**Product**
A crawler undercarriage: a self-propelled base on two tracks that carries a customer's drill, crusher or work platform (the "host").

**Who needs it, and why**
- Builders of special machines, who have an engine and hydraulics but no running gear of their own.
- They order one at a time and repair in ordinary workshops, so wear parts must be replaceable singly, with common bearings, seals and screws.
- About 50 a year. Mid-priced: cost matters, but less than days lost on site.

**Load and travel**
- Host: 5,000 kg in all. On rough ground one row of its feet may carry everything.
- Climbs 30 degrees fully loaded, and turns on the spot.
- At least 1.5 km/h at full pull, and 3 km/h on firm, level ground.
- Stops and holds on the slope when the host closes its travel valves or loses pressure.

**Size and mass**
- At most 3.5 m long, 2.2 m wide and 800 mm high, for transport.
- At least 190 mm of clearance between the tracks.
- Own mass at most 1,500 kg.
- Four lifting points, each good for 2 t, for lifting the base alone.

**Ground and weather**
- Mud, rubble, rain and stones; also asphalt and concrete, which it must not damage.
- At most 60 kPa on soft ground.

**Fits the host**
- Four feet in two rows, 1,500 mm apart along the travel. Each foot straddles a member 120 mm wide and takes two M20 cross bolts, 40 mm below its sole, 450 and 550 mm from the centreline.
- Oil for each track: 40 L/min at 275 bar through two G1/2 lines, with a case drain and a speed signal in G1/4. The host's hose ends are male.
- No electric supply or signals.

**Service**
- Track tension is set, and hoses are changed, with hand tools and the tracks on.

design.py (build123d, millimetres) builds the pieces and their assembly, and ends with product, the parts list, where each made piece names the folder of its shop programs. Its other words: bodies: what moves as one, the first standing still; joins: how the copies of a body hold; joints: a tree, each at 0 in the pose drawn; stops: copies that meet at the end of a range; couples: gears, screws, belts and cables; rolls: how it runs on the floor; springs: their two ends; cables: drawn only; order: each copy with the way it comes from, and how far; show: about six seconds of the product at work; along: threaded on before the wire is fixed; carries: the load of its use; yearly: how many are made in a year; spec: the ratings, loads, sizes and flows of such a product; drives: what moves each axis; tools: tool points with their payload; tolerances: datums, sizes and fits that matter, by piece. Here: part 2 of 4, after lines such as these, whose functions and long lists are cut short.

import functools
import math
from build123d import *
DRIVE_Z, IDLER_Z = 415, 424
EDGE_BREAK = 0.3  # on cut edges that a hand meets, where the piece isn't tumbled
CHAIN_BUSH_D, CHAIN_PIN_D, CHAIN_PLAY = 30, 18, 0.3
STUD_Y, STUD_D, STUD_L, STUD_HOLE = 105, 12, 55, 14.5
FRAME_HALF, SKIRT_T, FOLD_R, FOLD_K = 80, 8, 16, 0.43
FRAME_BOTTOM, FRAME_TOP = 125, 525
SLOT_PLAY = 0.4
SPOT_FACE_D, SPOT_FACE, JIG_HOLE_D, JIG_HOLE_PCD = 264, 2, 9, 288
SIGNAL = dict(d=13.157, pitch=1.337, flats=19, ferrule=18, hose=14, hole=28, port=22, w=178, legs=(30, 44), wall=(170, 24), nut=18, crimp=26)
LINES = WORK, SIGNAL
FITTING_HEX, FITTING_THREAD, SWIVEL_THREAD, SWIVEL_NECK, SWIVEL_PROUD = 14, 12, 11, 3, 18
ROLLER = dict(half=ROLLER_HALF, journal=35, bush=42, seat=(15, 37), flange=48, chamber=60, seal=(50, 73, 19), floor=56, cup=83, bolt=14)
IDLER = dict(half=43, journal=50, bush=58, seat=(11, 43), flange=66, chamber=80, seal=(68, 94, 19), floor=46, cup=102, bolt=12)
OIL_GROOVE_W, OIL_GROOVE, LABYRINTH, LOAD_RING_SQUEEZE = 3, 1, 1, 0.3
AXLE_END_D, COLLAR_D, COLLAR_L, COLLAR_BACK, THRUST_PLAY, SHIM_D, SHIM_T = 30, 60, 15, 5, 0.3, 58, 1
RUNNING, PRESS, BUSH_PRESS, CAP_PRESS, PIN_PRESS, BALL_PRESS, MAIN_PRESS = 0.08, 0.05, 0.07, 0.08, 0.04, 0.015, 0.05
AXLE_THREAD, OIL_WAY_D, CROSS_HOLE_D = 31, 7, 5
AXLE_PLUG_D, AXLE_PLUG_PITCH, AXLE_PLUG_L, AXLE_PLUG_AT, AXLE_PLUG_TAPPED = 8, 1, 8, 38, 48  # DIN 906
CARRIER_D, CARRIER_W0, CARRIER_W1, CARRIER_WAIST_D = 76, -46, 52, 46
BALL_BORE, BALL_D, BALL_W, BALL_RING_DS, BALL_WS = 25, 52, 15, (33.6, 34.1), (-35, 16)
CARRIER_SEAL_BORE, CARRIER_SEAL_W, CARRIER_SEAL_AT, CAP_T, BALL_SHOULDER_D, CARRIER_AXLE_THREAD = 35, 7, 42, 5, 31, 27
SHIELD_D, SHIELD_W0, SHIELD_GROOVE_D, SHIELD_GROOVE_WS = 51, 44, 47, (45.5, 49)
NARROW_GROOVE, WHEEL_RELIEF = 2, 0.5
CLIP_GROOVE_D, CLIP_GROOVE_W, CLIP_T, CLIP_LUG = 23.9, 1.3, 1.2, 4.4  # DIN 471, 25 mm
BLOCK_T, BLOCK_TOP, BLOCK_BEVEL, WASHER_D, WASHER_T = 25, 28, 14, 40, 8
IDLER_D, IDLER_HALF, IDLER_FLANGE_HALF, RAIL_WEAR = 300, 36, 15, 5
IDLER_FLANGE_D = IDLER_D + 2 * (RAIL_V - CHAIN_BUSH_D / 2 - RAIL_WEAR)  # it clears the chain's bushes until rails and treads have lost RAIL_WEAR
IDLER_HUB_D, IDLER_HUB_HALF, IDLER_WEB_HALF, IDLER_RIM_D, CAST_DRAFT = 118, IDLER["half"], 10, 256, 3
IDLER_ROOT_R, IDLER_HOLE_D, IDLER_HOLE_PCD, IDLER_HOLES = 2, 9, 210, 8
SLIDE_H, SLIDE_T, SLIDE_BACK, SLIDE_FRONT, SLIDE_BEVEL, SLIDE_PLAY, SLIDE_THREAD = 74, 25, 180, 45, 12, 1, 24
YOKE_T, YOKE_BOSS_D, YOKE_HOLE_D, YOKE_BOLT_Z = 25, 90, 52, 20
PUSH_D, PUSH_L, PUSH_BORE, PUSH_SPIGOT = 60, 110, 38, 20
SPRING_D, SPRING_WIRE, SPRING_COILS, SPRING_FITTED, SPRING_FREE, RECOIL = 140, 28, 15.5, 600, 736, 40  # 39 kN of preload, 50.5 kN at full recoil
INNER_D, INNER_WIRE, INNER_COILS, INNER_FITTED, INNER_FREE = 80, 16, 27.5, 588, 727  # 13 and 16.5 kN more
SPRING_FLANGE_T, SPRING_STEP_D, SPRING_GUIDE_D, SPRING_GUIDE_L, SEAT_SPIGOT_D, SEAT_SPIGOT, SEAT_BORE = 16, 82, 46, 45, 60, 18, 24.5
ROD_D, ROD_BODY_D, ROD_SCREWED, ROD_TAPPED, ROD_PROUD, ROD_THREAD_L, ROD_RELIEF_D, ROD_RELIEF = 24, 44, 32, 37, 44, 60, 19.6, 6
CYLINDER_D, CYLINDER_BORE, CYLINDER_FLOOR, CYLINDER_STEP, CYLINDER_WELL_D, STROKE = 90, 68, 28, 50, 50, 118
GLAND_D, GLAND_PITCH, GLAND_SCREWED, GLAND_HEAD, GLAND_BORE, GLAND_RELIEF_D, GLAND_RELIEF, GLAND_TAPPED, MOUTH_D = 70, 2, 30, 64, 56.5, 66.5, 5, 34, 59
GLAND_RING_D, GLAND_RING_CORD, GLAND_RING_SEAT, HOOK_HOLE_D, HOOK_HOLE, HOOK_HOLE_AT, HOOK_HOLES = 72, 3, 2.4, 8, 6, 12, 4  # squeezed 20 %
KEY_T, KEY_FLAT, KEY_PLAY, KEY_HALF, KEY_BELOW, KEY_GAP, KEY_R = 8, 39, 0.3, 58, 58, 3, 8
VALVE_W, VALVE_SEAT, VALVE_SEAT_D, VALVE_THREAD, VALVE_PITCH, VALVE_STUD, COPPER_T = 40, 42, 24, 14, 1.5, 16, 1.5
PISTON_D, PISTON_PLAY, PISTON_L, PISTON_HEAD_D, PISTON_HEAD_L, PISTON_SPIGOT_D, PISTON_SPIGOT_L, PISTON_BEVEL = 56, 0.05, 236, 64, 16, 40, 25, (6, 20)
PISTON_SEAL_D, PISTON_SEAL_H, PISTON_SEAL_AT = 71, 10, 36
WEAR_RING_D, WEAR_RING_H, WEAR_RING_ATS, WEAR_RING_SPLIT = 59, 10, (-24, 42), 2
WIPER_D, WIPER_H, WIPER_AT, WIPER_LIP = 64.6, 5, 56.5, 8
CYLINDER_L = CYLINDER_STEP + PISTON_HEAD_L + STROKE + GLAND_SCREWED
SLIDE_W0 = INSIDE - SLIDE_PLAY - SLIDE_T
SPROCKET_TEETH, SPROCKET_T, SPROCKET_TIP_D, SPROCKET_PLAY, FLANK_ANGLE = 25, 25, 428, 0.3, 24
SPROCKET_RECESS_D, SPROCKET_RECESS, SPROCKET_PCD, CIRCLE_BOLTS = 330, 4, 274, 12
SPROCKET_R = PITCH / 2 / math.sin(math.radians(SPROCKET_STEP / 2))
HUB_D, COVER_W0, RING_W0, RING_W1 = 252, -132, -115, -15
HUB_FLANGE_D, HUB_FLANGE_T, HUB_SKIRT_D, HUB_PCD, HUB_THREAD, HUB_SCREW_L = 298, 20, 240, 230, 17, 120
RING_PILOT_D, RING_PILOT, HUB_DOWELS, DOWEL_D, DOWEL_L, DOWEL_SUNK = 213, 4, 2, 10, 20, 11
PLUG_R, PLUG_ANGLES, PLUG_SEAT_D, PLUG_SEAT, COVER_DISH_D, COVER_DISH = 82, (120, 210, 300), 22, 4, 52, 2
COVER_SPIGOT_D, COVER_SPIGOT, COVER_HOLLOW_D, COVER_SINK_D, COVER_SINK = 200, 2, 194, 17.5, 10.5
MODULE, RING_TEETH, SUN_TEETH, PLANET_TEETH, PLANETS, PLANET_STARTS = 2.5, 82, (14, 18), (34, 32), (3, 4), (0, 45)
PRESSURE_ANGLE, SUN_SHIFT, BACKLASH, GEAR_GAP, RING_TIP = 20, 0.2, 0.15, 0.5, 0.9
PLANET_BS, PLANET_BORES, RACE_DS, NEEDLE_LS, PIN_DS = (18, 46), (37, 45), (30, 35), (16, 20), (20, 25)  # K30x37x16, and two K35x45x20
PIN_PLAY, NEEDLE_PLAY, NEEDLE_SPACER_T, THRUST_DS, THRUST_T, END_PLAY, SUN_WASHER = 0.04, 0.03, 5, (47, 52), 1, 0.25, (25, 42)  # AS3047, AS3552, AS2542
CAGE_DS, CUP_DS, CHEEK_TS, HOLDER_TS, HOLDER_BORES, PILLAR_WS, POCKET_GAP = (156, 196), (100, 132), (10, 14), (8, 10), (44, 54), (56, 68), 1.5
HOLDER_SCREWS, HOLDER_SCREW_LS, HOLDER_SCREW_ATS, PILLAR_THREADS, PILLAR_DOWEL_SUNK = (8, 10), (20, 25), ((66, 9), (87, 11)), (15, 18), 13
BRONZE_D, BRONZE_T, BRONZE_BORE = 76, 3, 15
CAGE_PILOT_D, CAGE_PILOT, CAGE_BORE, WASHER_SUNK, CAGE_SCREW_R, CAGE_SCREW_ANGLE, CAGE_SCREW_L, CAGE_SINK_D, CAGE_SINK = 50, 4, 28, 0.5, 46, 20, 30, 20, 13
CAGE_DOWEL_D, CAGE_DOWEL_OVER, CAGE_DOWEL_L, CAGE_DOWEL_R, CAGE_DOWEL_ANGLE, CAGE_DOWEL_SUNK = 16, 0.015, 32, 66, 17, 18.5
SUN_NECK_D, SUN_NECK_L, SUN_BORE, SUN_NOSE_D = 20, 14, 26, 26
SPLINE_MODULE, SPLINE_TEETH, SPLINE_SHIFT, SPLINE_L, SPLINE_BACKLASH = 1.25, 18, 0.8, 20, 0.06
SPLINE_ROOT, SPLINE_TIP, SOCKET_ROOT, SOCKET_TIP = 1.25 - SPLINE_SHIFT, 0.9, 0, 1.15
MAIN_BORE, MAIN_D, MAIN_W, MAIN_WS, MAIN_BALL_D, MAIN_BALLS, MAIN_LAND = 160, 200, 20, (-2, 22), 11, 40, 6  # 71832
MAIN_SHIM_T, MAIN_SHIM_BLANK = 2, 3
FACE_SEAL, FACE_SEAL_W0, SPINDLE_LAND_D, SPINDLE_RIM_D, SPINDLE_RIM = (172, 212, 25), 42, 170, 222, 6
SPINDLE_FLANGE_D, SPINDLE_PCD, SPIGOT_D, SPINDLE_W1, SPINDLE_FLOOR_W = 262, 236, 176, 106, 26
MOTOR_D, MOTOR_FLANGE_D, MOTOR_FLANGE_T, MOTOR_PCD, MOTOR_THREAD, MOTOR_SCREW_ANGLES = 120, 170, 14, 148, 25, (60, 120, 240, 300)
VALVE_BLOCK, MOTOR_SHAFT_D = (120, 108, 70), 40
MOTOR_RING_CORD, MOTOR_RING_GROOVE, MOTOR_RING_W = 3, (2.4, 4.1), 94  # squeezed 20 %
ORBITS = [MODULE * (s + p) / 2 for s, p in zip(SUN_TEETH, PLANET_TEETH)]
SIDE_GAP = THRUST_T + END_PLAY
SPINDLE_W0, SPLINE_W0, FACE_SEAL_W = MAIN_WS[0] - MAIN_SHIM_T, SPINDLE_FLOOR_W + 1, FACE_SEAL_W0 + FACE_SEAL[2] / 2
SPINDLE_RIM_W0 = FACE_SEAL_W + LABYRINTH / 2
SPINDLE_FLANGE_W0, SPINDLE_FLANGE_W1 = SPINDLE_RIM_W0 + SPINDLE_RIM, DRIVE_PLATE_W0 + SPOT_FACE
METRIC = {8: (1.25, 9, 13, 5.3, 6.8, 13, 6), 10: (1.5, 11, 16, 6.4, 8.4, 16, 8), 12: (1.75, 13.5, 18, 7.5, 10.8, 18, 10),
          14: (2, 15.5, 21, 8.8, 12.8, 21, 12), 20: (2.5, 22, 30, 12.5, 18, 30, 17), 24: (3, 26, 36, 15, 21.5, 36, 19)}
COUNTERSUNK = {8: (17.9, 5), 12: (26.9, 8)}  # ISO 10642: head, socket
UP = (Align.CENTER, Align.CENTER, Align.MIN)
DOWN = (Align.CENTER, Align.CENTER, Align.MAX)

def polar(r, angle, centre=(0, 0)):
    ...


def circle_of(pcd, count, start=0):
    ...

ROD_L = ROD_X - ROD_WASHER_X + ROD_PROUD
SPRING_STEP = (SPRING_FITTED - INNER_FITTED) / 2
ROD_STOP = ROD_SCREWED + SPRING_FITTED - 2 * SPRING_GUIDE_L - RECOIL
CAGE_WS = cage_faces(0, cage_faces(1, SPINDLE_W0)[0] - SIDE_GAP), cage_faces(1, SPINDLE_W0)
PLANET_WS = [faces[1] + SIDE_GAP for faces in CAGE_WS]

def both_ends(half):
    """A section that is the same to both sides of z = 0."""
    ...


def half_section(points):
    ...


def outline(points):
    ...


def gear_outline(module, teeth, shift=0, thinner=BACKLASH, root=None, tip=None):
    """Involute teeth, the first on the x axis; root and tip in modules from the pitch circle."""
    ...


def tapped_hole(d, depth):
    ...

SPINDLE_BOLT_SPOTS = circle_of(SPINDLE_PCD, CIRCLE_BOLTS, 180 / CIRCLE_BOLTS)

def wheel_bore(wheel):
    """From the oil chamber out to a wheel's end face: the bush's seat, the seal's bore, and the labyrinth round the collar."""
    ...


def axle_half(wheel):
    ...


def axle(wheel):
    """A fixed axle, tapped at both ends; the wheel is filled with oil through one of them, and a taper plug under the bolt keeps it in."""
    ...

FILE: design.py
def make_roller_axle():
    return axle(ROLLER)


def make_idler_axle():
    return axle(IDLER)


def make_roller_shim():
    """Between a roller's axle and a skirt; one of 0.5 or 1.5 mm takes its place where the welded channel is narrow or wide."""
    return sleeve(METRIC[ROLLER["bolt"]][1], SHIM_D, SHIM_T)


BALL_SEAT_D = BALL_D - BALL_PRESS
CARRIER_SECTION = [(BALL_SEAT_D / 2, CARRIER_W0, 0.8), (CARRIER_D / 2, CARRIER_W0, 2), (CARRIER_D / 2, CARRIER_W1, 2), (BALL_SEAT_D / 2, CARRIER_W1, 0.8), (BALL_SEAT_D / 2, BALL_WS[1]),
                   (CARRIER_WAIST_D / 2, BALL_WS[1]), (CARRIER_WAIST_D / 2, BALL_WS[0] + BALL_W), (BALL_SEAT_D / 2, BALL_WS[0] + BALL_W)]


def make_carrier_roller():
    with BuildPart() as roller:
        revolve(half_section(CARRIER_SECTION), Axis.Z)
    return roller.part


CAP_SECTION = [(0, 0), ((BALL_SEAT_D + CAP_PRESS) / 2, 0, 0.5), ((BALL_SEAT_D + CAP_PRESS) / 2, CAP_T, 0.8), (0, CAP_T)]


def make_carrier_cap():
    with BuildPart() as cap:
        revolve(half_section(CAP_SECTION), Axis.Z)
    return cap.part


CARRIER_AXLE_W0, CARRIER_AXLE_W1, CARRIER_LAND_W0 = BALL_WS[0] - 4, FRAME_HALF - 0.5, CARRIER_SEAL_AT - CARRIER_SEAL_W
CARRIER_AXLE_SECTION = [(0, CARRIER_AXLE_W0), (BALL_BORE / 2, CARRIER_AXLE_W0, 0.8), (BALL_BORE / 2, BALL_WS[1] + BALL_W), (BALL_SHOULDER_D / 2, BALL_WS[1] + BALL_W),
                        (BALL_SHOULDER_D / 2, BALL_WS[1] + BALL_W + 1), (CARRIER_SEAL_BORE / 2, CARRIER_LAND_W0), (CARRIER_SEAL_BORE / 2, SHIELD_W0), (SHIELD_D / 2, SHIELD_W0, 0.3),
                        (SHIELD_D / 2, FRAME_HALF - BLOCK_T, 0.5), ((BALL_BORE - RUNNING) / 2, FRAME_HALF - BLOCK_T), ((BALL_BORE - RUNNING) / 2, CARRIER_AXLE_W1, 1), (0, CARRIER_AXLE_W1)]
# Start, width, root and rim of the circlip's groove, the grinding wheel's relief, and the labyrinth's grooves
CARRIER_AXLE_GROOVES = [(BALL_WS[0] - CLIP_GROOVE_W, CLIP_GROOVE_W, CLIP_GROOVE_D, BALL_BORE), (SHIELD_W0 - NARROW_GROOVE, NARROW_GROOVE, CARRIER_SEAL_BORE - 2 * WHEEL_RELIEF, SHIELD_D),
                        *[(w, NARROW_GROOVE, SHIELD_GROOVE_D, SHIELD_D) for w in SHIELD_GROOVE_WS]]


def make_carrier_axle():
    """Its grooved shield runs in the roller's bore, ahead of the seal, whose land is hardened and ground. The roller is filled with oil through it, like the other wheels."""
    with BuildPart() as shaft:
        revolve(half_section(CARRIER_AXLE_SECTION), Axis.Z)
        for start, width, root, rim in CARRIER_AXLE_GROOVES:
            with Locations((0, 0, start)):
                add(sleeve(root, rim + 1, width), mode=Mode.SUBTRACT)
        with Locations((0, 0, CARRIER_AXLE_W1)):
            add(tapped_hole(12, CARRIER_AXLE_THREAD), mode=Mode.SUBTRACT)
            Cylinder(OIL_WAY_D / 2, CARRIER_AXLE_W1 + OIL_WAY_D, align=DOWN, mode=Mode.SUBTRACT)
            Cylinder(AXLE_PLUG_D / 2, AXLE_PLUG_TAPPED, align=DOWN, mode=Mode.SUBTRACT)
        Cylinder(CROSS_HOLE_D / 2, BALL_BORE, rotation=(0, 90, 0), mode=Mode.SUBTRACT)
    return shaft.part


def make_large_washer():
    """Thick enough to bridge the hole in which a carrier axle sits."""
    return sleeve(METRIC[12][1], WASHER_D, WASHER_T)


# Idler and tensioner

def idler_casting(stock=0):
    """The wheel's half section; as cast, it has stock and draft on the hub's faces, the treads and the flange."""
    lean = math.tan(math.radians(CAST_DRAFT))
    hub, tread, flange, tip, draft = IDLER_HUB_HALF + stock, IDLER_D / 2 + stock, IDLER_FLANGE_HALF + stock, IDLER_FLANGE_D / 2 + stock, lean if stock else 0
    section = half_section(both_ends([(0, hub), (IDLER_HUB_D / 2 - stock * lean, hub), (IDLER_HUB_D / 2 + (IDLER_HUB_HALF - IDLER_WEB_HALF) * lean, IDLER_WEB_HALF),
                                      (IDLER_RIM_D / 2 - (IDLER_HALF - IDLER_WEB_HALF) * lean, IDLER_WEB_HALF), (IDLER_RIM_D / 2, IDLER_HALF), (tread, IDLER_HALF),
                                      (tread + (IDLER_HALF - flange) * draft, flange), (tip, flange), (tip + flange * draft, 0)]))
    section = section.fillet_2d(IDLER_WEB_HALF, [v for v in section.vertices() if abs(abs(v.Z) - IDLER_WEB_HALF) < 1e-6])
    return section.fillet_2d(IDLER_ROOT_R + stock, [v for v in section.vertices() if abs(abs(v.Z) - flange) < 1e-6 and tread - 1 < v.X < tip - 1])


IDLER_HOLE_SPOTS = circle_of(IDLER_HOLE_PCD, IDLER_HOLES)


def make_idler():
    """Its flange runs between the links; their rails lie on its two treads. The holes in its web hold it on the mill."""
    with BuildPart() as idler:
        revolve(idler_casting(), Axis.Z)
        revolve(half_section(both_ends([*wheel_bore(IDLER), (0, IDLER_HUB_HALF)])), Axis.Z, mode=Mode.SUBTRACT)
        with Locations(*IDLER_HOLE_SPOTS):
            Hole(IDLER_HOLE_D / 2)
    return idler.part


SLIDE_POCKET = axle_half(IDLER) - SLIDE_W0
SLIDE_RELIEF_D, SLIDE_RELIEF = IDLER["cup"] + 2 * LABYRINTH, IDLER["floor"] + COLLAR_BACK + GEAR_GAP - SLIDE_W0


def make_slide_block():
    """Holds one end of the idler's axle between two guide rails; z runs from its inner face toward the skirt."""
    with BuildPart() as block:
        with BuildSketch() as side:
            with Locations((-SLIDE_BACK, 0)):
                Rectangle(SLIDE_BACK + SLIDE_FRONT, SLIDE_H, align=(Align.MIN, Align.CENTER))
            chamfer(side.vertices().group_by(Axis.X)[-1], SLIDE_BEVEL)
        extrude(amount=SLIDE_T)
        Cylinder((COLLAR_D + RUNNING) / 2, SLIDE_POCKET, align=UP, mode=Mode.SUBTRACT)
        Cylinder(SLIDE_RELIEF_D / 2, SLIDE_RELIEF, align=UP, mode=Mode.SUBTRACT)
        with Locations((0, 0, SLIDE_T)):
            CounterSinkHole(METRIC[12][1] / 2, COUNTERSUNK[12][0] / 2, counter_sink_angle=90)
        with Locations(*[Pos(-SLIDE_BACK, k * YOKE_BOLT_Z, SLIDE_T / 2) * Rot(0, -90, 0) for k in (-1, 1)]):
            add(tapped_hole(12, SLIDE_THREAD), mode=Mode.SUBTRACT)
    return block.part


YOKE_BOLT_SPOTS = [(i * (SLIDE_W0 + SLIDE_T / 2), k * YOKE_BOLT_Z) for i in (-1, 1) for k in (-1, 1)]


def yoke_outline():
    with BuildSketch() as flat:
        Rectangle(2 * (SLIDE_W0 + SLIDE_T) - 1, SLIDE_H - 1)
        Circle(YOKE_BOSS_D / 2)
        Circle(YOKE_HOLE_D / 2, mode=Mode.SUBTRACT)
    return flat.sketch


def make_yoke():
    with BuildPart() as yoke:
        extrude(yoke_outline(), YOKE_T)
        with Locations(*YOKE_BOLT_SPOTS):
            Hole(METRIC[12][1] / 2)
    return yoke.part


PUSH_SECTION = [(PISTON_SPIGOT_D / 2, 0, 0.8), (PUSH_D / 2, 0, 1), (PUSH_D / 2, PUSH_L), (YOKE_HOLE_D / 2 - SLOT_PLAY, PUSH_L), (YOKE_HOLE_D / 2 - SLOT_PLAY, PUSH_L + PUSH_SPIGOT, 1),
                (PUSH_BORE / 2, PUSH_L + PUSH_SPIGOT), (PUSH_BORE / 2, PISTON_SPIGOT_L + 2), (PISTON_SPIGOT_D / 2, PISTON_SPIGOT_L + 2)]


def make_push_tube():
    """Welded to the yoke; the piston is pressed into its rear end."""
    with BuildPart() as tube:
        revolve(half_section(PUSH_SECTION), Axis.Z)
    return tube.part


SPRING_SEAT = [(SPRING_D / 2, -SPRING_FLANGE_T, 1), (SPRING_D / 2, 0, 1), (SPRING_STEP_D / 2, 0), (SPRING_STEP_D / 2, SPRING_STEP, 1)]
FRONT_SEAT_SECTION = [(SPRING_GUIDE_D / 2, -SPRING_FLANGE_T, 1), *SPRING_SEAT, (SPRING_GUIDE_D / 2, SPRING_STEP, 0.5)]
REAR_SEAT_SECTION = [(SEAT_BORE / 2, -SPRING_FLANGE_T - SEAT_SPIGOT), (SEAT_SPIGOT_D / 2, -SPRING_FLANGE_T - SEAT_SPIGOT, 3), (SEAT_SPIGOT_D / 2, -SPRING_FLANGE_T), *SPRING_SEAT,
                     (SPRING_GUIDE_D / 2, SPRING_STEP), (SPRING_GUIDE_D / 2, SPRING_GUIDE_L, 1.5), (SEAT_BORE / 2, SPRING_GUIDE_L)]


def make_front_seat():
    """Pressed on the cylinder's boss, up to its shoulder."""
    with BuildPart() as seat:
        revolve(half_section(FRONT_SEAT_SECTION), Axis.Z)
    return seat.part


def make_rear_seat():
    """The chain's pull holds it in the reaction plate; the tie rod slides through it when the idler recoils."""
    with BuildPart() as seat:
        revolve(half_section(REAR_SEAT_SECTION), Axis.Z)
    return seat.part


def make_recoil_spring():
    return sleeve(SPRING_D - 2 * SPRING_WIRE, SPRING_D, SPRING_FITTED)


def make_inner_spring():
    """Nested in the recoil spring, and wound the other way."""
    return sleeve(INNER_D - 2 * INNER_WIRE, INNER_D, INNER_FITTED)


ROD_SECTION = [(0, 0), (ROD_D / 2, 0, 2), (ROD_D / 2, ROD_SCREWED - ROD_RELIEF), (ROD_RELIEF_D / 2, ROD_SCREWED - ROD_RELIEF), (ROD_RELIEF_D / 2, ROD_SCREWED),
               (ROD_BODY_D / 2, ROD_SCREWED, 1), (ROD_BODY_D / 2, ROD_STOP, 1), (ROD_D / 2, ROD_STOP), (ROD_D / 2, ROD_L, 2), (0, ROD_L)]


def make_tie_rod():
    """Its nuts, run on while a press holds the springs, keep their preload; its rear shoulder ends the recoil before they go solid."""
    with BuildPart() as rod:
        revolve(half_section(ROD_SECTION), Axis.Z)
    return rod.part


GLAND_RING_SEAT_D, KEY_FLAT_L = GLAND_RING_D + 2 * GLAND_RING_CORD, KEY_T + GEAR_GAP
CYLINDER_SECTION = [(0, -SPRING_GUIDE_L), (SPRING_GUIDE_D / 2 - 0.1, -SPRING_GUIDE_L, 1), (SPRING_GUIDE_D / 2 - 0.1, -SPRING_STEP - 1), ((SPRING_GUIDE_D + BUSH_PRESS) / 2, -SPRING_STEP),
                    ((SPRING_GUIDE_D + BUSH_PRESS) / 2, SPRING_FLANGE_T), (CYLINDER_D / 2, SPRING_FLANGE_T, 1), (CYLINDER_D / 2, CYLINDER_L, 0.5), (GLAND_RING_SEAT_D / 2, CYLINDER_L),
                    (GLAND_RING_SEAT_D / 2, CYLINDER_L - GLAND_RING_SEAT), (CYLINDER_BORE / 2, CYLINDER_L - GLAND_RING_SEAT, 1), (CYLINDER_BORE / 2, CYLINDER_STEP), (CYLINDER_WELL_D / 2, CYLINDER_STEP),
                    (CYLINDER_WELL_D / 2, CYLINDER_FLOOR), (0, CYLINDER_FLOOR)]


def make_grease_cylinder():
    """Stands on the springs; grease pumped in through its side drives the piston forward. The flat behind the valve takes the key plate."""
    with BuildPart() as cylinder:
        revolve(half_section(CYLINDER_SECTION), Axis.Z)
        with Locations((0, 0, CYLINDER_L)):
            Cylinder(GLAND_D / 2, GLAND_TAPPED, align=DOWN, mode=Mode.SUBTRACT)
        with Locations(Pos(0, 0, -SPRING_GUIDE_L) * Rot(180, 0, 0)):
            add(tapped_hole(ROD_D, ROD_TAPPED), mode=Mode.SUBTRACT)
        with Locations(Pos(-VALVE_SEAT, 0, VALVE_W) * Rot(0, -90, 0)):
            Cylinder(VALVE_SEAT_D / 2, CYLINDER_D / 2, align=UP, mode=Mode.SUBTRACT)
            Cylinder(VALVE_THREAD / 2, VALVE_SEAT, align=DOWN, mode=Mode.SUBTRACT)
        with Locations((-KEY_FLAT, 0, SPRING_FLANGE_T)):
            Box(CYLINDER_D, CYLINDER_D, KEY_FLAT_L, align=(Align.MAX, Align.CENTER, Align.MIN), mode=Mode.SUBTRACT)
    return cylinder.part


def make_key_plate():
    """Shut in on the cylinder's flat by the front seat. Its two horns slide under the channel's top, and keep the grease valve within 4 degrees of its window's middle."""
    top = FRAME_TOP - SKIRT_T - KEY_GAP - IDLER_Z
    with BuildPart() as plate:
        with BuildSketch() as hole:
            Circle(CYLINDER_D / 2 + KEY_PLAY)
            with Locations((-KEY_FLAT - KEY_PLAY, 0)):
                Rectangle(CYLINDER_D, CYLINDER_D, align=(Align.MAX, Align.CENTER), mode=Mode.SUBTRACT)
        with BuildSketch() as flat:
            with Locations((0, (top - KEY_BELOW) / 2)):
                RectangleRounded(2 * KEY_HALF, top + KEY_BELOW, KEY_R)
            with Locations((0, top + 2 * KEY_R)):
                Circle(CYLINDER_D / 2 - KEY_R, mode=Mode.SUBTRACT)
            add(hole.sketch, mode=Mode.SUBTRACT)
        extrude(flat.sketch, KEY_T / 2, both=True)
    return plate.part


GLAND_GROOVES = sorted([*[(at, WEAR_RING_H + 0.2, WEAR_RING_D) for at in WEAR_RING_ATS], (PISTON_SEAL_AT - PISTON_SEAL_H - 1, PISTON_SEAL_H + 1, PISTON_SEAL_D), (WIPER_AT, WIPER_H + 0.3, WIPER_D)])
GLAND_SECTION = [(GLAND_BORE / 2, -GLAND_SCREWED, 0.5), (GLAND_D / 2, -GLAND_SCREWED, 1.5), (GLAND_D / 2, -GLAND_RELIEF), (GLAND_RELIEF_D / 2, -GLAND_RELIEF), (GLAND_RELIEF_D / 2, 0),
                 (CYLINDER_D / 2, 0, 0.5), (CYLINDER_D / 2, GLAND_HEAD, 1.5), (MOUTH_D / 2, GLAND_HEAD, 0.5), (MOUTH_D / 2, WIPER_AT + 1), (GLAND_BORE / 2, WIPER_AT + 1)]
HOOK_HOLE_SPOTS = [(*spot, HOOK_HOLE_AT) for spot in circle_of(CYLINDER_D, HOOK_HOLES)]


def make_gland():
    """Screwed into the cylinder with a hook spanner. Its grooves hold two guide rings, the seal and the wiper, and its inner end stops the piston's head."""
    with BuildPart() as gland:
        revolve(half_section(GLAND_SECTION), Axis.Z)
        for start, width, d in GLAND_GROOVES:
            with Locations((0, 0, start)):
                Cylinder(d / 2, width, align=UP, mode=Mode.SUBTRACT)
        with Locations(*[Plane(spot, z_dir=(*spot[:2], 0)) for spot in HOOK_HOLE_SPOTS]):
            Hole(HOOK_HOLE_D / 2, HOOK_HOLE)
    return gland.part


PISTON_R, PISTON_SPIGOT_R, PISTON_NECK = (PISTON_D - PISTON_PLAY) / 2, (PISTON_SPIGOT_D + PRESS) / 2, PISTON_HEAD_L - PISTON_L
PISTON_SECTION = [(0, -PISTON_L), (PISTON_HEAD_D / 2, -PISTON_L, 1), (PISTON_HEAD_D / 2, PISTON_NECK, 0.5), (PISTON_R, PISTON_NECK), (PISTON_R, -PISTON_BEVEL[0]),
                  (PISTON_R - PISTON_BEVEL[0] * math.tan(math.radians(PISTON_BEVEL[1])), 0), (PISTON_SPIGOT_R, 0), (PISTON_SPIGOT_R, PISTON_SPIGOT_L, 1), (0, PISTON_SPIGOT_L)]


def make_piston():
    """A plunger: guide rings, seal and wiper run on its chromed length, and its head ends the stroke both ways."""
    with BuildPart() as piston:
        revolve(half_section(PISTON_SECTION), Axis.Z)
        with Locations((0, 0, PISTON_NECK)):
            add(sleeve(2 * (PISTON_R - WHEEL_RELIEF), PISTON_HEAD_D, NARROW_GROOVE), mode=Mode.SUBTRACT)
    return piston.part


# Final drive

SPROCKET_BOLT_SPOTS = circle_of(SPROCKET_PCD, CIRCLE_BOLTS, 180 / CIRCLE_BOLTS)
HUB_SCREW_SPOTS = circle_of(HUB_PCD, CIRCLE_BOLTS)
DOWEL_SPOTS = circle_of(HUB_PCD, HUB_DOWELS, 180 / CIRCLE_BOLTS)


def sprocket_outline():
    """A round seat for each bush, the first on the x axis, between straight flanks."""
    seat = CHAIN_BUSH_D / 2 + SPROCKET_PLAY
    foot = polar(seat, 90 + FLANK_ANGLE, (SPROCKET_R, 0))
    along = foot[0] * math.cos(math.radians(FLANK_ANGLE)) + foot[1] * math.sin(math.radians(FLANK_ANGLE))
    top = polar(math.sqrt(along ** 2 + SPROCKET_TIP_D ** 2 / 4 - math.hypot(*foot) ** 2) - along, FLANK_ANGLE, foot)
    step, edges = 360 / SPROCKET_TEETH, []
    low_foot, low_top = (foot[0], -foot[1]), (top[0], -top[1])
    tooth = [Edge.make_line(low_top, low_foot), Edge.make_three_point_arc(low_foot, (SPROCKET_R - seat, 0), foot), Edge.make_line(foot, top),
             Edge.make_three_point_arc(top, polar(SPROCKET_TIP_D / 2, step / 2), polar(SPROCKET_TIP_D / 2, step - math.degrees(math.atan2(top[1], top[0]))))]
    for k in range(SPROCKET_TEETH):
        edges += [edge.rotate(Axis.Z, k * step) for edge in tooth]
    return Face(Wire(edges))


def make_sprocket():
    with BuildPart() as sprocket:
        extrude(sprocket_outline(), SPROCKET_T / 2, both=True)
        Hole(HUB_D / 2)
        with Locations((0, 0, -SPROCKET_T / 2)):
            Cylinder(SPROCKET_RECESS_D / 2, SPROCKET_RECESS, align=UP, mode=Mode.SUBTRACT)
        with Locations(*SPROCKET_BOLT_SPOTS):
            Hole(METRIC[12][1] / 2)
    return sprocket.part


SPINDLE_SEAT_D = MAIN_BORE + 0.02  # k5: the output carrier can still draw a ring along it
MOTOR_SCREW_SPOTS = [polar(MOTOR_PCD / 2, angle) for angle in MOTOR_SCREW_ANGLES]
PIN_SPOTS = [circle_of(2 * orbit, count, start) for orbit, count, start in zip(ORBITS, PLANETS, PLANET_STARTS)]
PILLAR_ANGLES = [[start + 360 * (k + 0.5) / count for k in range(count)] for count, start in zip(PLANETS, PLANET_STARTS)]
CAGE_SCREW_SPOTS = [polar(CAGE_SCREW_R, angle + k * CAGE_SCREW_ANGLE) for angle in PILLAR_ANGLES[1] for k in (-1, 1)]
CAGE_DOWEL_SPOTS = [polar(CAGE_DOWEL_R, angle + k * CAGE_DOWEL_ANGLE) for angle in PILLAR_ANGLES[1] for k in (-1, 1)]
SPINDLE_SHOULDER_W, FACE_SEAL_W1 = MAIN_WS[1] + MAIN_W, FACE_SEAL_W0 + FACE_SEAL[2]
SPINDLE_SECTION = [(CAGE_PILOT_D / 2, SPINDLE_W0, 0.5), (SPINDLE_SEAT_D / 2, SPINDLE_W0, 0.6), (SPINDLE_SEAT_D / 2, SPINDLE_SHOULDER_W), (SPINDLE_LAND_D / 2, SPINDLE_SHOULDER_W, 0.5),
                   (SPINDLE_LAND_D / 2, SPINDLE_RIM_W0), (SPINDLE_RIM_D / 2, SPINDLE_RIM_W0, 0.5), (SPINDLE_RIM_D / 2, SPINDLE_FLANGE_W0), (SPINDLE_FLANGE_D / 2, SPINDLE_FLANGE_W0, 1),
                   (SPINDLE_FLANGE_D / 2, SPINDLE_FLANGE_W1, 1), ((SPIGOT_D - RUNNING) / 2, SPINDLE_FLANGE_W1), ((SPIGOT_D - RUNNING) / 2, SPINDLE_W1, 1), (MOTOR_D / 2, SPINDLE_W1, 2),
                   (MOTOR_D / 2, SPINDLE_FLOOR_W), (CAGE_PILOT_D / 2, SPINDLE_FLOOR_W, 0.5)]


def make_spindle():
    """The fixed housing: the motor plugs into it, the hub runs on it, and the output carrier is screwed to its end from the motor's pocket."""
    land, bore = SPINDLE_LAND_D / 2, FACE_SEAL[1] / 2
    with BuildPart() as spindle:
        revolve(half_section(SPINDLE_SECTION), Axis.Z)
        revolve(half_section([(land, SPINDLE_RIM_W0), (bore + 0.8, SPINDLE_RIM_W0), (bore, SPINDLE_RIM_W0 + 0.8), (bore, FACE_SEAL_W1), (land, FACE_SEAL_W1)]), Axis.Z, mode=Mode.SUBTRACT)
        with Locations(*SPINDLE_BOLT_SPOTS):
            Hole(12 / 2)
        with Locations(*[(*spot, SPINDLE_W1) for spot in MOTOR_SCREW_SPOTS]):
            add(tapped_hole(12, MOTOR_THREAD), mode=Mode.SUBTRACT)
        with Locations(*[(*spot, SPINDLE_FLOOR_W) for spot in CAGE_SCREW_SPOTS]):
            CounterBoreHole(METRIC[12][1] / 2, CAGE_SINK_D / 2, CAGE_SINK)
        with Locations(*[(*spot, SPINDLE_W0) for spot in CAGE_DOWEL_SPOTS]):
            Cylinder(CAGE_DOWEL_D / 2, CAGE_DOWEL_SUNK, align=UP, mode=Mode.SUBTRACT)
    return spindle.part


def make_bearing_shim():
    """Between the output carrier and the outer main bearing. The gap is measured on each drive, with the bearings under 5 kN, and the shim is ground 0.05 thicker:
    1.9 to 2.7 mm covers the bearings' widths and the turned shoulders."""
    return sleeve(MAIN_BORE + SLOT_PLAY, MAIN_BORE + 2 * MAIN_LAND, MAIN_SHIM_T)


HUB_FLANGE_W1, MAIN_SEAT_D, HUB_LIP_D = SPROCKET_T / 2 + HUB_FLANGE_T, MAIN_D - MAIN_PRESS, SPINDLE_RIM_D + 2 * LABYRINTH
HUB_W0, HUB_W1, HUB_PILOT_D = RING_W1 - RING_PILOT + GEAR_GAP, SPINDLE_FLANGE_W0 - LABYRINTH, RING_PILOT_D - RUNNING

HUB_SECTION = [(MAIN_SEAT_D / 2, HUB_W0, 1), (HUB_PILOT_D / 2, HUB_W0, 0.5), (HUB_PILOT_D / 2, RING_W1), ((HUB_D - RUNNING) / 2, RING_W1, 1), ((HUB_D - RUNNING) / 2, SPROCKET_T / 2),
               (HUB_FLANGE_D / 2, SPROCKET_T / 2, 1), (HUB_FLANGE_D / 2, HUB_FLANGE_W1, 1), (HUB_SKIRT_D / 2, HUB_FLANGE_W1, 2), (HUB_SKIRT_D / 2, HUB_W1, 1), (HUB_LIP_D / 2, HUB_W1, 0.5),
               (HUB_LIP_D / 2, SPINDLE_RIM_W0 - LABYRINTH), (FACE_SEAL[1] / 2, SPINDLE_RIM_W0 - LABYRINTH, 0.8), (FACE_SEAL[1] / 2, FACE_SEAL_W0), (MAIN_SEAT_D / 2, FACE_SEAL_W0, 1),
               (MAIN_SEAT_D / 2, MAIN_WS[1]), (MAIN_D / 2 - MAIN_LAND, MAIN_WS[1]), (MAIN_D / 2 - MAIN_LAND, MAIN_WS[0] + MAIN_W), (MAIN_SEAT_D / 2, MAIN_WS[0] + MAIN_W)]


def make_hub():
    """Its pilot centres the ring gear; its lip runs round the spindle's rim as a labyrinth ahead of the face seal."""
    with BuildPart() as hub:
        revolve(half_section(HUB_SECTION), Axis.Z)
        with Locations(*SPROCKET_BOLT_SPOTS):
            Hole(12 / 2)
        with Locations(*[Pos(*spot, RING_W1) * Rot(180, 0, 0) for spot in HUB_SCREW_SPOTS]):
            add(tapped_hole(10, HUB_THREAD), mode=Mode.SUBTRACT)
        with Locations(*[(*spot, RING_W1) for spot in DOWEL_SPOTS]):
            Cylinder(DOWEL_D / 2, DOWEL_SUNK, align=UP, mode=Mode.SUBTRACT)
    return hub.part


RING_BORE = MODULE * (RING_TEETH - 2 * RING_TIP)
RING_SECTION = [(RING_BORE / 2, RING_W0), (HUB_D / 2 - 0.5, RING_W0, 0.5), (HUB_D / 2 - 0.5, RING_W1, 0.5), (RING_PILOT_D / 2, RING_W1, 0.5), (RING_PILOT_D / 2, RING_W1 - RING_PILOT),
                (RING_BORE / 2, RING_W1 - RING_PILOT)]


def ring_teeth():
    return gear_outline(MODULE, RING_TEETH, -SUN_SHIFT, -BACKLASH, RING_TIP, 1.25 - SUN_SHIFT)


def make_ring_gear():
    """Both stages run in it; it is the middle of the hub's drum. Its faces are set in liquid gasket."""
    with BuildPart() as ring:
        revolve(half_section([(RING_BORE / 2 - 1, z) if r == RING_BORE / 2 else (r, z, *size) for r, z, *size in RING_SECTION]), Axis.Z)
        extrude(ring_teeth(), -RING_W0, both=True, mode=Mode.SUBTRACT)
        with Locations(*HUB_SCREW_SPOTS):
            Hole(METRIC[10][1] / 2)
        with Locations(*[(*spot, RING_W1) for spot in DOWEL_SPOTS]):
            Cylinder(DOWEL_D / 2, DOWEL_SUNK, align=DOWN, mode=Mode.SUBTRACT)
    return ring.part


PLUG_SPOTS = [polar(PLUG_R, angle) for angle in PLUG_ANGLES] + [(0, 0)]
COVER_W1, BRONZE_SUNK = CAGE_WS[0][0] - SIDE_GAP, BRONZE_T - THRUST_T
COVER_SECTION = [(0, COVER_W0 + COVER_DISH), (COVER_DISH_D / 2 - COVER_DISH, COVER_W0 + COVER_DISH), (COVER_DISH_D / 2, COVER_W0), (HUB_D / 2 - 0.5, COVER_W0, 1.2), (HUB_D / 2 - 0.5, RING_W0, 0.5),
                 (COVER_SPIGOT_D / 2, RING_W0), (COVER_SPIGOT_D / 2, RING_W0 + COVER_SPIGOT, 0.5), (COVER_HOLLOW_D / 2, RING_W0 + COVER_SPIGOT), (COVER_HOLLOW_D / 2, COVER_W1),
                 (BRONZE_D / 2, COVER_W1), (BRONZE_D / 2, COVER_W1 - BRONZE_SUNK), (0, COVER_W1 - BRONZE_SUNK)]


def make_hub_cover():
    """With fill, level and drain plugs, and the seat of the thrust plate."""
    with BuildPart() as cover:
        revolve(half_section(COVER_SECTION), Axis.Z)
        with Locations(*[Pos(*spot, COVER_W0) * Rot(180, 0, 0) for spot in HUB_SCREW_SPOTS]):
            CounterBoreHole(METRIC[10][1] / 2, COVER_SINK_D / 2, COVER_SINK)
        with Locations(*[Pos(*spot, COVER_W0) * Rot(180, 0, 0) for spot in PLUG_SPOTS]):
            CounterBoreHole(SIGNAL["d"] / 2, PLUG_SEAT_D / 2, PLUG_SEAT)
        chamfer([e for e in cover.edges().filter_by(GeomType.CIRCLE) if e.arc_center.Z < COVER_W0 + COVER_DISH + 1e-6 and e.radius < PLUG_SEAT_D / 2 + 1e-6], EDGE_BREAK)
    return cover.part


def bronze_section(bore):
    return [(bore / 2, 0), ((BRONZE_D + BUSH_PRESS) / 2, 0, 0.3), ((BRONZE_D + BUSH_PRESS) / 2, BRONZE_T), (bore / 2, BRONZE_T)]


def make_thrust_plate():
    """Pressed into the cover; the sun shaft and the input stage run against it."""
    with BuildPart() as plate:
        revolve(half_section(bronze_section(BRONZE_BORE)), Axis.Z)
    return plate.part


def make_thrust_ring():
    """Pressed into the output holder; the input stage runs against it."""
    with BuildPart() as ring:
        revolve(half_section(bronze_section(HOLDER_BORES[1])), Axis.Z)
    return ring.part


def tip_radius(teeth, shift):
    return MODULE * (teeth / 2 + 1 + shift)


SUN_W0, SUN_W1, SUN_SHAFT_D = PLANET_WS[0] - 1, PLANET_WS[0] + PLANET_BS[0] + 1, SPLINE_MODULE * (SPLINE_TEETH + 2 * SPLINE_TIP)
SUN_NOSE = [(0, CAGE_WS[0][0]), (SUN_NOSE_D / 2, CAGE_WS[0][0], 1), (SUN_NOSE_D / 2, SUN_W0)]
SUN_STEM = [(SUN_SHAFT_D / 2, SUN_W1, 0.4), (SUN_SHAFT_D / 2, SPLINE_W0 - SUN_NECK_L), (SUN_NECK_D / 2, SPLINE_W0 - SUN_NECK_L), (SUN_NECK_D / 2, SPLINE_W0)]
SUN_SHAFT_SECTION = [*SUN_NOSE, *[(tip_radius(SUN_TEETH[0], SUN_SHIFT), w) for w in (SUN_W0, SUN_W1)], *SUN_STEM, (SUN_SHAFT_D / 2, SPLINE_W0), (SUN_SHAFT_D / 2, SPLINE_W0 + SPLINE_L), (0, SPLINE_W0 + SPLINE_L)]


def spline(thinner, root, tip):
    return Pos(0, 0, SPLINE_W0) * gear_outline(SPLINE_MODULE, SPLINE_TEETH, SPLINE_SHIFT, thinner, root, tip)


def make_sun_shaft():
    """The input sun, on a shaft that ends in the spline JIS D 2001, 25 x 18 x 1.25, for the motor."""
    with BuildPart() as shaft:
        revolve(half_section([*SUN_NOSE, (SUN_NOSE_D / 2, SUN_W1), *SUN_STEM, (0, SPLINE_W0)]), Axis.Z)
        extrude(Pos(0, 0, SUN_W0) * gear_outline(MODULE, SUN_TEETH[0], SUN_SHIFT), SUN_W1 - SUN_W0, dir=(0, 0, 1))
        extrude(spline(SPLINE_BACKLASH, SPLINE_ROOT, SPLINE_TIP), SPLINE_L, dir=(0, 0, 1))
    return shaft.part


OUTPUT_SUN_WS = SUN_W1 + SIDE_GAP, CAGE_WS[1][2] + WASHER_SUNK - SIDE_GAP


def gear(teeth, shift, bore, start, end):
    with BuildPart() as wheel:
        extrude(Pos(0, 0, start) * gear_outline(MODULE, teeth, shift), end - start, dir=(0, 0, 1))
        Hole(bore / 2)
        chamfer([e for e in wheel.edges().filter_by(GeomType.CIRCLE) if abs(e.radius - bore / 2) < 1e-6], 0.5)
    return wheel.part


def make_output_sun():
    """Its teeth are also the spline in the planet carrier. It floats between two thrust washers, so that its four planets share the load."""
    return gear(SUN_TEETH[1], SUN_SHIFT, SUN_BORE, *OUTPUT_SUN_WS)


def make_input_planet():
    return gear(PLANET_TEETH[0], -SUN_SHIFT, PLANET_BORES[0], 0, PLANET_BS[0])


def make_output_planet():
    return gear(PLANET_TEETH[1], -SUN_SHIFT, PLANET_BORES[1], 0, PLANET_BS[1])


NEEDLE_SPACER = RACE_DS[1] + 1, PLANET_BORES[1] - RUNNING, NEEDLE_SPACER_T


def make_needle_spacer():
    """Parts the two needle cages of an output planet."""
    return sleeve(*NEEDLE_SPACER)


def pin_rounds(stage):
    """Diameter, start and end of a planet pin's slip fit in the holder, its race, and its press fit in the cheek; z = 0 is the planet's outer face."""
    start, end = -SIDE_GAP + 0.1, PLANET_BS[stage] + SIDE_GAP
    return [(PIN_DS[stage] - PIN_PLAY, GEAR_GAP - SIDE_GAP - HOLDER_TS[stage], start), (RACE_DS[stage] - NEEDLE_PLAY, start, end), (PIN_DS[stage] + PIN_PRESS, end, end + CHEEK_TS[stage] - GEAR_GAP)]


def pin_section(stage):
    (slip, top, start), (race, _, end), (shank, _, foot) = pin_rounds(stage)
    return [(0, top), (slip / 2, top, 1), (slip / 2, start), (race / 2, start, 0.3), (race / 2, end, 0.3), (shank / 2, end), (shank / 2, foot, 1), (0, foot)]


def make_input_pin():
    """Each planet pin is borne at both ends, and its shoulders shut it in between cheek and holder."""
    with BuildPart() as pin:
        revolve(half_section(pin_section(0)), Axis.Z)
    return pin.part


def make_output_pin():
    with BuildPart() as pin:
        revolve(half_section(pin_section(1)), Axis.Z)
    return pin.part


def carrier_spline():
    return gear_outline(MODULE, SUN_TEETH[1], SUN_SHIFT, BACKLASH - 0.08, 0.5, 1.25 + SUN_SHIFT)


def pocket_radius(stage):
    return tip_radius(PLANET_TEETH[stage], -SUN_SHIFT) + POCKET_GAP


def windows(stage):
    """What is cut from a carrier's rim for its planets."""
    with BuildSketch() as flat:
        Circle(CAGE_DS[stage] / 2 + POCKET_GAP)
        with Locations(*[Rot(0, 0, angle) for angle in PILLAR_ANGLES[stage]]):
            Rectangle(CAGE_DS[stage], PILLAR_WS[stage], align=(Align.MIN, Align.CENTER), mode=Mode.SUBTRACT)
        with Locations(*PIN_SPOTS[stage]):
            Circle(pocket_radius(stage))
    return flat.sketch


def pillar_spots(stage, side):
    """In each pillar, the place of the holder's screw (1) or of its dowel (-1)."""
    out, aside = HOLDER_SCREW_ATS[stage]
    return [polar(side * aside, angle + 90, polar(out, angle)) for angle in PILLAR_ANGLES[stage]]


def cage_section(stage):
    """A cup; the output stage's has a pilot for the spindle, and a seat for the sun's washer."""
    (_, ends, cheek, back), cup, rim, pilot, washer = CAGE_WS[stage], CUP_DS[stage] / 2, CAGE_DS[stage] / 2, (CAGE_PILOT_D - RUNNING) / 2, (SUN_WASHER[1] + SLOT_PLAY) / 2
    middle = [(pilot, back), (pilot, back + CAGE_PILOT, 0.5), (CAGE_BORE / 2, back + CAGE_PILOT), (CAGE_BORE / 2, cheek + WASHER_SUNK), (washer, cheek + WASHER_SUNK), (washer, cheek)]
    return [(cup, cheek), (cup, ends), (rim, ends), (rim, back, 1), *(middle if stage else [(SUN_WASHER[1] / 2, back), (SUN_WASHER[1] / 2, cheek)])]


def cage(stage):
    """A cheek with a pillar between each two planets; the holder is screwed and pinned to the pillars' ends, and the pins can be driven out from behind."""
    _, ends, cheek, _ = CAGE_WS[stage]
    with BuildPart() as carrier:
        revolve(half_section(cage_section(stage)), Axis.Z)
        extrude(Pos(0, 0, ends) * windows(stage), cheek - ends, dir=(0, 0, 1), mode=Mode.SUBTRACT)
        with Locations(*PIN_SPOTS[stage]):
            Hole(PIN_DS[stage] / 2)
        with Locations(*[Pos(*spot, ends) * Rot(180, 0, 0) for spot in pillar_spots(stage, 1)]):
            add(tapped_hole(HOLDER_SCREWS[stage], PILLAR_THREADS[stage]), mode=Mode.SUBTRACT)
        with Locations(*[(*spot, ends) for spot in pillar_spots(stage, -1)]):
            Cylinder(DOWEL_D / 2, PILLAR_DOWEL_SUNK, align=UP, mode=Mode.SUBTRACT)
            Hole(JIG_HOLE_D / 2)
    return carrier.part


def make_planet_carrier():
    """The input stage's; it drives the output sun."""
    with BuildPart() as carrier:
        add(cage(0))
        extrude(carrier_spline(), CAGE_WS[0][0], dir=(0, 0, 1), mode=Mode.SUBTRACT)
    return carrier.part


def make_output_carrier():
    """Hardened dowels, m6 in H7, pass its torque to the spindle without play; its screws keep the main bearings on. The dowels' holes are reamed from the planets' pockets
    through carrier and spindle together, and the two stay a marked pair. The planets' thrust washers lap over the holes, and shut the dowels in."""
    with BuildPart() as carrier:
        add(cage(1))
        with Locations(*CAGE_SCREW_SPOTS):
            Hole(12 / 2)
        with Locations(*CAGE_DOWEL_SPOTS):
            Hole(CAGE_DOWEL_D / 2)
    return carrier.part


def holder_section(stage):
    (face, ends, _, _), bore, rim = CAGE_WS[stage], HOLDER_BORES[stage] / 2, CAGE_DS[stage] / 2
    seat = [(bore, face + BRONZE_SUNK), (BRONZE_D / 2, face + BRONZE_SUNK), (BRONZE_D / 2, face)] if stage else [(bore, face)]
    return [*seat, (rim, face, 0.5), (rim, ends, 0.5), (bore, ends)]


def holder(stage):
    """The second cheek of a carrier, across the pins' outer ends."""
    with BuildPart() as plate:
        revolve(half_section(holder_section(stage)), Axis.Z)
        for spots, d in ((PIN_SPOTS[stage], PIN_DS[stage]), (pillar_spots(stage, 1), METRIC[HOLDER_SCREWS[stage]][1]), (pillar_spots(stage, -1), DOWEL_D)):
            with Locations(*[(*spot, CAGE_WS[stage][0]) for spot in spots]):
                Hole(d / 2)
    return plate.part


def make_input_holder():
    with BuildPart() as plate:
        add(holder(0))
        with Locations(*[Pos(*spot, CAGE_WS[0][0]) * Rot(180, 0, 0) for spot in pillar_spots(0, 1)]):
            CounterSinkHole(METRIC[HOLDER_SCREWS[0]][1] / 2, COUNTERSUNK[HOLDER_SCREWS[0]][0] / 2, counter_sink_angle=90)
    return plate.part


def make_output_holder():
    return holder(1)


# Bought parts

VALVE_BLOCK_W0 = SPINDLE_W1 + MOTOR_FLANGE_T
MOTOR_PORTS = [(line, Location(Plane((line["port"], k * VALVE_BLOCK[1] / 2, line["w"]), x_dir=(1, 0, 0), z_dir=(0, k, 0)))) for line in LINES for k in (1, -1)]
MOTOR_ROTOR = [(0, SPLINE_W0), (MOTOR_SHAFT_D / 2, SPLINE_W0), (MOTOR_SHAFT_D / 2, 58), (44, 58), (44, 114), (14, 114), (14, 138), (0, 138)]


def make_motor_case():
    """Plug-in swashplate motor, whose O-ring shuts the gear case; the block at its rear holds the counterbalance spool, the reliefs and the speed shift."""
    with BuildPart() as case:
        revolve(half_section([(0, SPLINE_W0), ((MOTOR_D - RUNNING) / 2, SPLINE_W0, 2), ((MOTOR_D - RUNNING) / 2, SPINDLE_W1), (MOTOR_FLANGE_D / 2, SPINDLE_W1, 1),
                              (MOTOR_FLANGE_D / 2, VALVE_BLOCK_W0, 1), (0, VALVE_BLOCK_W0)]), Axis.Z)
        with Locations((0, 0, MOTOR_RING_W - MOTOR_RING_GROOVE[1] / 2)):
            add(sleeve(MOTOR_D - 2 * MOTOR_RING_GROOVE[0], MOTOR_D, MOTOR_RING_GROOVE[1]), mode=Mode.SUBTRACT)
        with BuildSketch(Plane.XY.offset(VALVE_BLOCK_W0)) as block:
            Rectangle(*VALVE_BLOCK[:2])
            chamfer(block.vertices().group_by(Axis.X)[0], 22)
        extrude(amount=VALVE_BLOCK[2])
        fillet(case.edges().group_by(Axis.Z)[-1], 5)
        with BuildSketch(Plane.YZ):
            with Locations(*[(k * 24, VALVE_BLOCK_W0 + 32) for k in (-1, 1)]):
                RegularPolygon(11, 6, major_radius=False)
        extrude(amount=VALVE_BLOCK[0] / 2 + 14)
        revolve(half_section([(r and r + 0.04, z + 0.2 * (1 if z > SPINDLE_W1 else -1)) for r, z in MOTOR_ROTOR]), Axis.Z, mode=Mode.SUBTRACT)
        with Locations(*[(*spot, VALVE_BLOCK_W0) for spot in MOTOR_SCREW_SPOTS]):
            Cylinder(METRIC[12][1] / 2, MOTOR_FLANGE_T, align=DOWN, mode=Mode.SUBTRACT)
        for line, port in MOTOR_PORTS:
            with Locations(port):
                Hole(line["d"] / 2, FITTING_THREAD + 4)
    return case.part


def make_motor_rotor():
    """Shaft and nine-cylinder barrel."""
    with BuildPart() as rotor:
        revolve(half_section(MOTOR_ROTOR), Axis.Z)
        extrude(spline(-0.03, SOCKET_ROOT, SOCKET_TIP), SPLINE_L + GEAR_GAP, dir=(0, 0, 1), mode=Mode.SUBTRACT)
        with Locations(*[(*spot, MOTOR_ROTOR[3][1]) for spot in circle_of(62, 9)]):
            Cylinder(17 / 2, 46, align=UP, mode=Mode.SUBTRACT)
    return rotor.part


def make_main_bearing_inner():
    """The inner ring with its balls."""
    with BuildPart() as ring:
        Cylinder(MAIN_BORE / 2 + MAIN_LAND, MAIN_W, align=UP)
        Hole(MAIN_BORE / 2)
        with Locations(*[(*spot, MAIN_W / 2) for spot in circle_of((MAIN_BORE + MAIN_D) / 2, MAIN_BALLS)]):
            Sphere(MAIN_BALL_D / 2 - 0.05)
    return ring.part


def make_main_bearing_outer():
    with BuildPart() as ring:
        Cylinder(MAIN_D / 2, MAIN_W, align=UP)
        Hole(MAIN_D / 2 - MAIN_LAND)
        with Locations((0, 0, MAIN_W / 2)):
            Torus((MAIN_BORE + MAIN_D) / 4, MAIN_BALL_D / 2, mode=Mode.SUBTRACT)
    return ring.part


def seal_sizes(bore, d, height):
    """Of half a floating face seal, whose lapped face is z = 0: the iron ring's bore, neck and flange, and the housing's bore and floor."""
    return bore / 2, bore / 2 + (d - bore) / 8, 0.15 * height, d / 2, height / 2


def seal_ring(size):
    """One of a face seal's two like iron rings; they touch on a narrow lapped band, and oil wedges in behind it."""
    r, neck, flange, R, floor = seal_sizes(*size)
    with BuildPart() as ring:
        revolve(half_section([(r, 0.5), (R - 4, 0), (R - 1.5, 0), (R - 1.5, flange), (neck, flange), (neck, floor - 1.5, 0.5), (r, floor - 1.5)]), Axis.Z)
    return ring.part


def load_ring(size):
    """A conical rubber spring for a plain bore: it carries its iron ring, turns with it, and presses it on the other."""
    (_, neck, flange, R, floor), s = seal_sizes(*size), LOAD_RING_SQUEEZE
    with BuildPart() as ring:
        revolve(half_section([(neck - s, flange - s), (neck + flange, flange - s), (R + s, floor - flange), (R + s, floor + s), (R - flange, floor + s), (neck - s, 2 * flange)]), Axis.Z)
    return ring.part


def o_ring(d, cord):
    with BuildPart() as ring:
        Torus(d / 2, cord / 2)
    return ring.part


def sleeve(bore, d, length):
    with BuildPart() as ring:
        Cylinder(d / 2, length, align=UP)
        Hole(bore / 2)
    return ring.part


def lip_seal(bore, d, width):
    """Air side at z = 0."""
    r, h = bore / 2, (d - bore) / 2
    with BuildPart() as seal:
        revolve(half_section([(r + h, 0, 0.5), (r + h, width, 0.5), (r + 0.72 * h, width), (r + 0.72 * h, 0.28 * width), (r + 0.3 * width, 0.28 * width), (r + 0.36 * width, 0.9 * width),
                              (r + 0.2 * width, 0.95 * width), (r, 0.76 * width), (r, 0.68 * width), (r + 0.18 * width, 0.24 * width), (r, 0.14 * width), (r, 0.06 * width), (r + 0.2 * width, 0)]), Axis.Z)
    return seal.part


def make_piston_seal():
    """A U-cup: heel at z = 0, lips toward the grease. They are drawn free, and piston and groove squeeze them by 14 %."""
    r, w, h = PISTON_D / 2, (PISTON_SEAL_D - PISTON_D) / 2, PISTON_SEAL_H
    flank = [(0.07, 0), (0.02, 0.06), (0.03, 0.4), (-0.08, 0.82), (0.04, 1), (0.26, 1)]
    with BuildPart() as seal:
        revolve(half_section([(r + u * w, v * h) for u, v in [*flank, (0.5, 0.55), *[(1 - u, v) for u, v in flank[::-1]]]]), Axis.Z)
    return seal.part


def make_wiper():
    """Snaps into its groove; its lip stands out of the gland's mouth, and is drawn free."""
    r, R, neck = PISTON_D / 2, WIPER_D / 2, MOUTH_D / 2 - 0.1
    with BuildPart() as wiper:
        revolve(half_section([(r + 0.3, 0), (R, 0), (R, WIPER_H), (neck, WIPER_H), (neck - 0.4, WIPER_LIP - 1), (r - 0.5, WIPER_LIP), (r + 0.3, WIPER_H - 1)]), Axis.Z)
    return wiper.part


def make_wear_ring():
    with BuildPart() as ring:
        add(sleeve(PISTON_D, WEAR_RING_D, WEAR_RING_H))
        Box(WEAR_RING_D, WEAR_RING_SPLIT, WEAR_RING_H, align=(Align.MIN, Align.CENTER, Align.MIN), mode=Mode.SUBTRACT)
    return ring.part


def make_circlip():
    r = CLIP_GROOVE_D / 2
    with BuildPart() as clip:
        with BuildSketch():
            with Locations((0, 0.6)):
                Circle(r + 2.4)
            with Locations((0, -r - CLIP_LUG / 2 + 1)):
                RectangleRounded(12, CLIP_LUG + 1, 1)
            Circle(r, mode=Mode.SUBTRACT)
            Rectangle(CLIP_LUG, 2 * r, align=(Align.CENTER, Align.MAX), mode=Mode.SUBTRACT)
        extrude(amount=CLIP_T)
    return clip.part


def hexagon(flats):
    return outline(circle_of(flats / math.cos(math.pi / 6), 6))


def hex_bolt(d, length):
    with BuildPart() as bolt:
        extrude(hexagon(METRIC[d][2]), METRIC[d][3])
        Cylinder(d / 2, length, align=DOWN)
    return bolt.part


def hex_nut(d, height=None):
    with BuildPart() as nut:
        extrude(hexagon(METRIC[d][2]), height or METRIC[d][4])
        Hole(d / 2)
    return nut.part


def make_pad_nut():
    """With a nylon insert."""
    with BuildPart() as nut:
        extrude(hexagon(METRIC[STUD_D][2]), METRIC[STUD_D][4])
        Cylinder(0.7 * STUD_D, 1.2 * STUD_D, align=UP)
        Hole(STUD_D / 2)
    return nut.part


def make_axle_plug():
    with BuildPart() as plug:
        Cylinder(AXLE_PLUG_D / 2, AXLE_PLUG_L, align=DOWN)
        extrude(hexagon(4), -4, mode=Mode.SUBTRACT)
    return plug.part


def cap_screw(d, length):
    head = METRIC[d][5] / 2
    with BuildPart() as screw:
        revolve(half_section([(0, -length), (d / 2, -length, 0.6), (d / 2, 0), (head, 0), (head, d, d / 10), (0, d)]), Axis.Z)
        extrude(Pos(0, 0, d) * hexagon(METRIC[d][6]), -0.55 * d, mode=Mode.SUBTRACT)
    return screw.part


def countersunk_screw(d, length):
    head, socket = COUNTERSUNK[d]
    with BuildPart() as screw:
        revolve(half_section([(0, -length), (d / 2, -length, d / 10), (d / 2, (d - head) / 2), (head / 2, 0), (0, 0)]), Axis.Z)
        extrude(hexagon(socket), -0.44 * d, mode=Mode.SUBTRACT)
    return screw.part


def spring_pin(d, length):
    """ISO 8752, as driven in: it springs into drilled holes, and takes up their error of place."""
    with BuildPart() as pin:
        revolve(half_section([(0.3 * d, 0), (d / 2, 0, d / 10), (d / 2, length, d / 10), (0.3 * d, length)]), Axis.Z)
        Box(d, 0.12 * d, length, align=(Align.MIN, Align.CENTER, Align.MIN), mode=Mode.SUBTRACT)
    return pin.part


def make_carrier_dowel():
    """DIN 6325, m6; its lead, at z = 0, goes into the carrier."""
    r = (CAGE_DOWEL_D + CAGE_DOWEL_OVER) / 2
    with BuildPart() as pin:
        revolve(half_section([(0, 0), (r - 0.5, 0), (r, 2), (r, CAGE_DOWEL_L, 1), (0, CAGE_DOWEL_L)]), Axis.Z)
    return pin.part


def make_pad_stud():
    with BuildPart() as stud:
        Cylinder(STUD_D / 2, STUD_L, align=UP)
    return stud.part


def make_oil_plug():
    with BuildPart() as plug:
        Cylinder(18 / 2, 3, align=UP)
        Cylinder(SIGNAL["d"] / 2, FITTING_THREAD, align=DOWN)
        extrude(Pos(0, 0, 3) * hexagon(6), -7, mode=Mode.SUBTRACT)
    return plug.part


def make_grease_valve():
    """A check valve under a DIN 71412 nipple; backed off a turn, it lets the grease out."""
    with BuildPart() as valve:
        extrude(hexagon(19), 14)
        revolve(half_section([(0, -VALVE_STUD), (VALVE_THREAD / 2, -VALVE_STUD, 1), (VALVE_THREAD / 2, 0), (5, 0), (5, 17), (2.5, 20), (3.25, 23), (2, 26), (0, 26)]), Axis.Z)
        Hole(1)
    return valve.part


def hose_end(line):
    """Male stud with a captive seal and a hexagon; the swept tail, with its crimped ferrule, swivels on it and points along x."""
    first, second = line["legs"]
    with BuildPart() as end:
        extrude(hexagon(line["flats"]), FITTING_HEX)
        with Locations(Pos(second, 0, first) * Rot(0, 90, 0)):
            Cylinder(line["ferrule"] / 2, line["crimp"], align=DOWN)
        with BuildLine(Plane.XZ) as path:
            FilletPolyline((0, -FITTING_THREAD), (0, first), (second, first), radius=line["d"])
        for r, mode in ((line["d"] / 2, Mode.ADD), (line["d"] / 4, Mode.SUBTRACT)):
            with BuildSketch(Plane.XY.offset(-FITTING_THREAD)):
                Circle(r)
            sweep(path=path.wire(), mode=mode)
    return end.part


def swivel_length(line):
    return line["nut"] + SWIVEL_NECK + line["crimp"]


def hose_swivel(line):
    """A hose's straight end: the swivel nut, whose rim is z = 0 and which is the host's port, and the crimped ferrule."""
    with BuildPart() as end:
        extrude(hexagon(line["flats"]), line["nut"])
        Cylinder(line["d"] / 2, swivel_length(line), align=UP)
        with Locations((0, 0, swivel_length(line))):
            Cylinder(line["ferrule"] / 2, line["crimp"], align=DOWN)
        Cylinder(line["d"] / 2, SWIVEL_THREAD, align=UP, mode=Mode.SUBTRACT)
        Hole(line["d"] / 4)
    return end.part
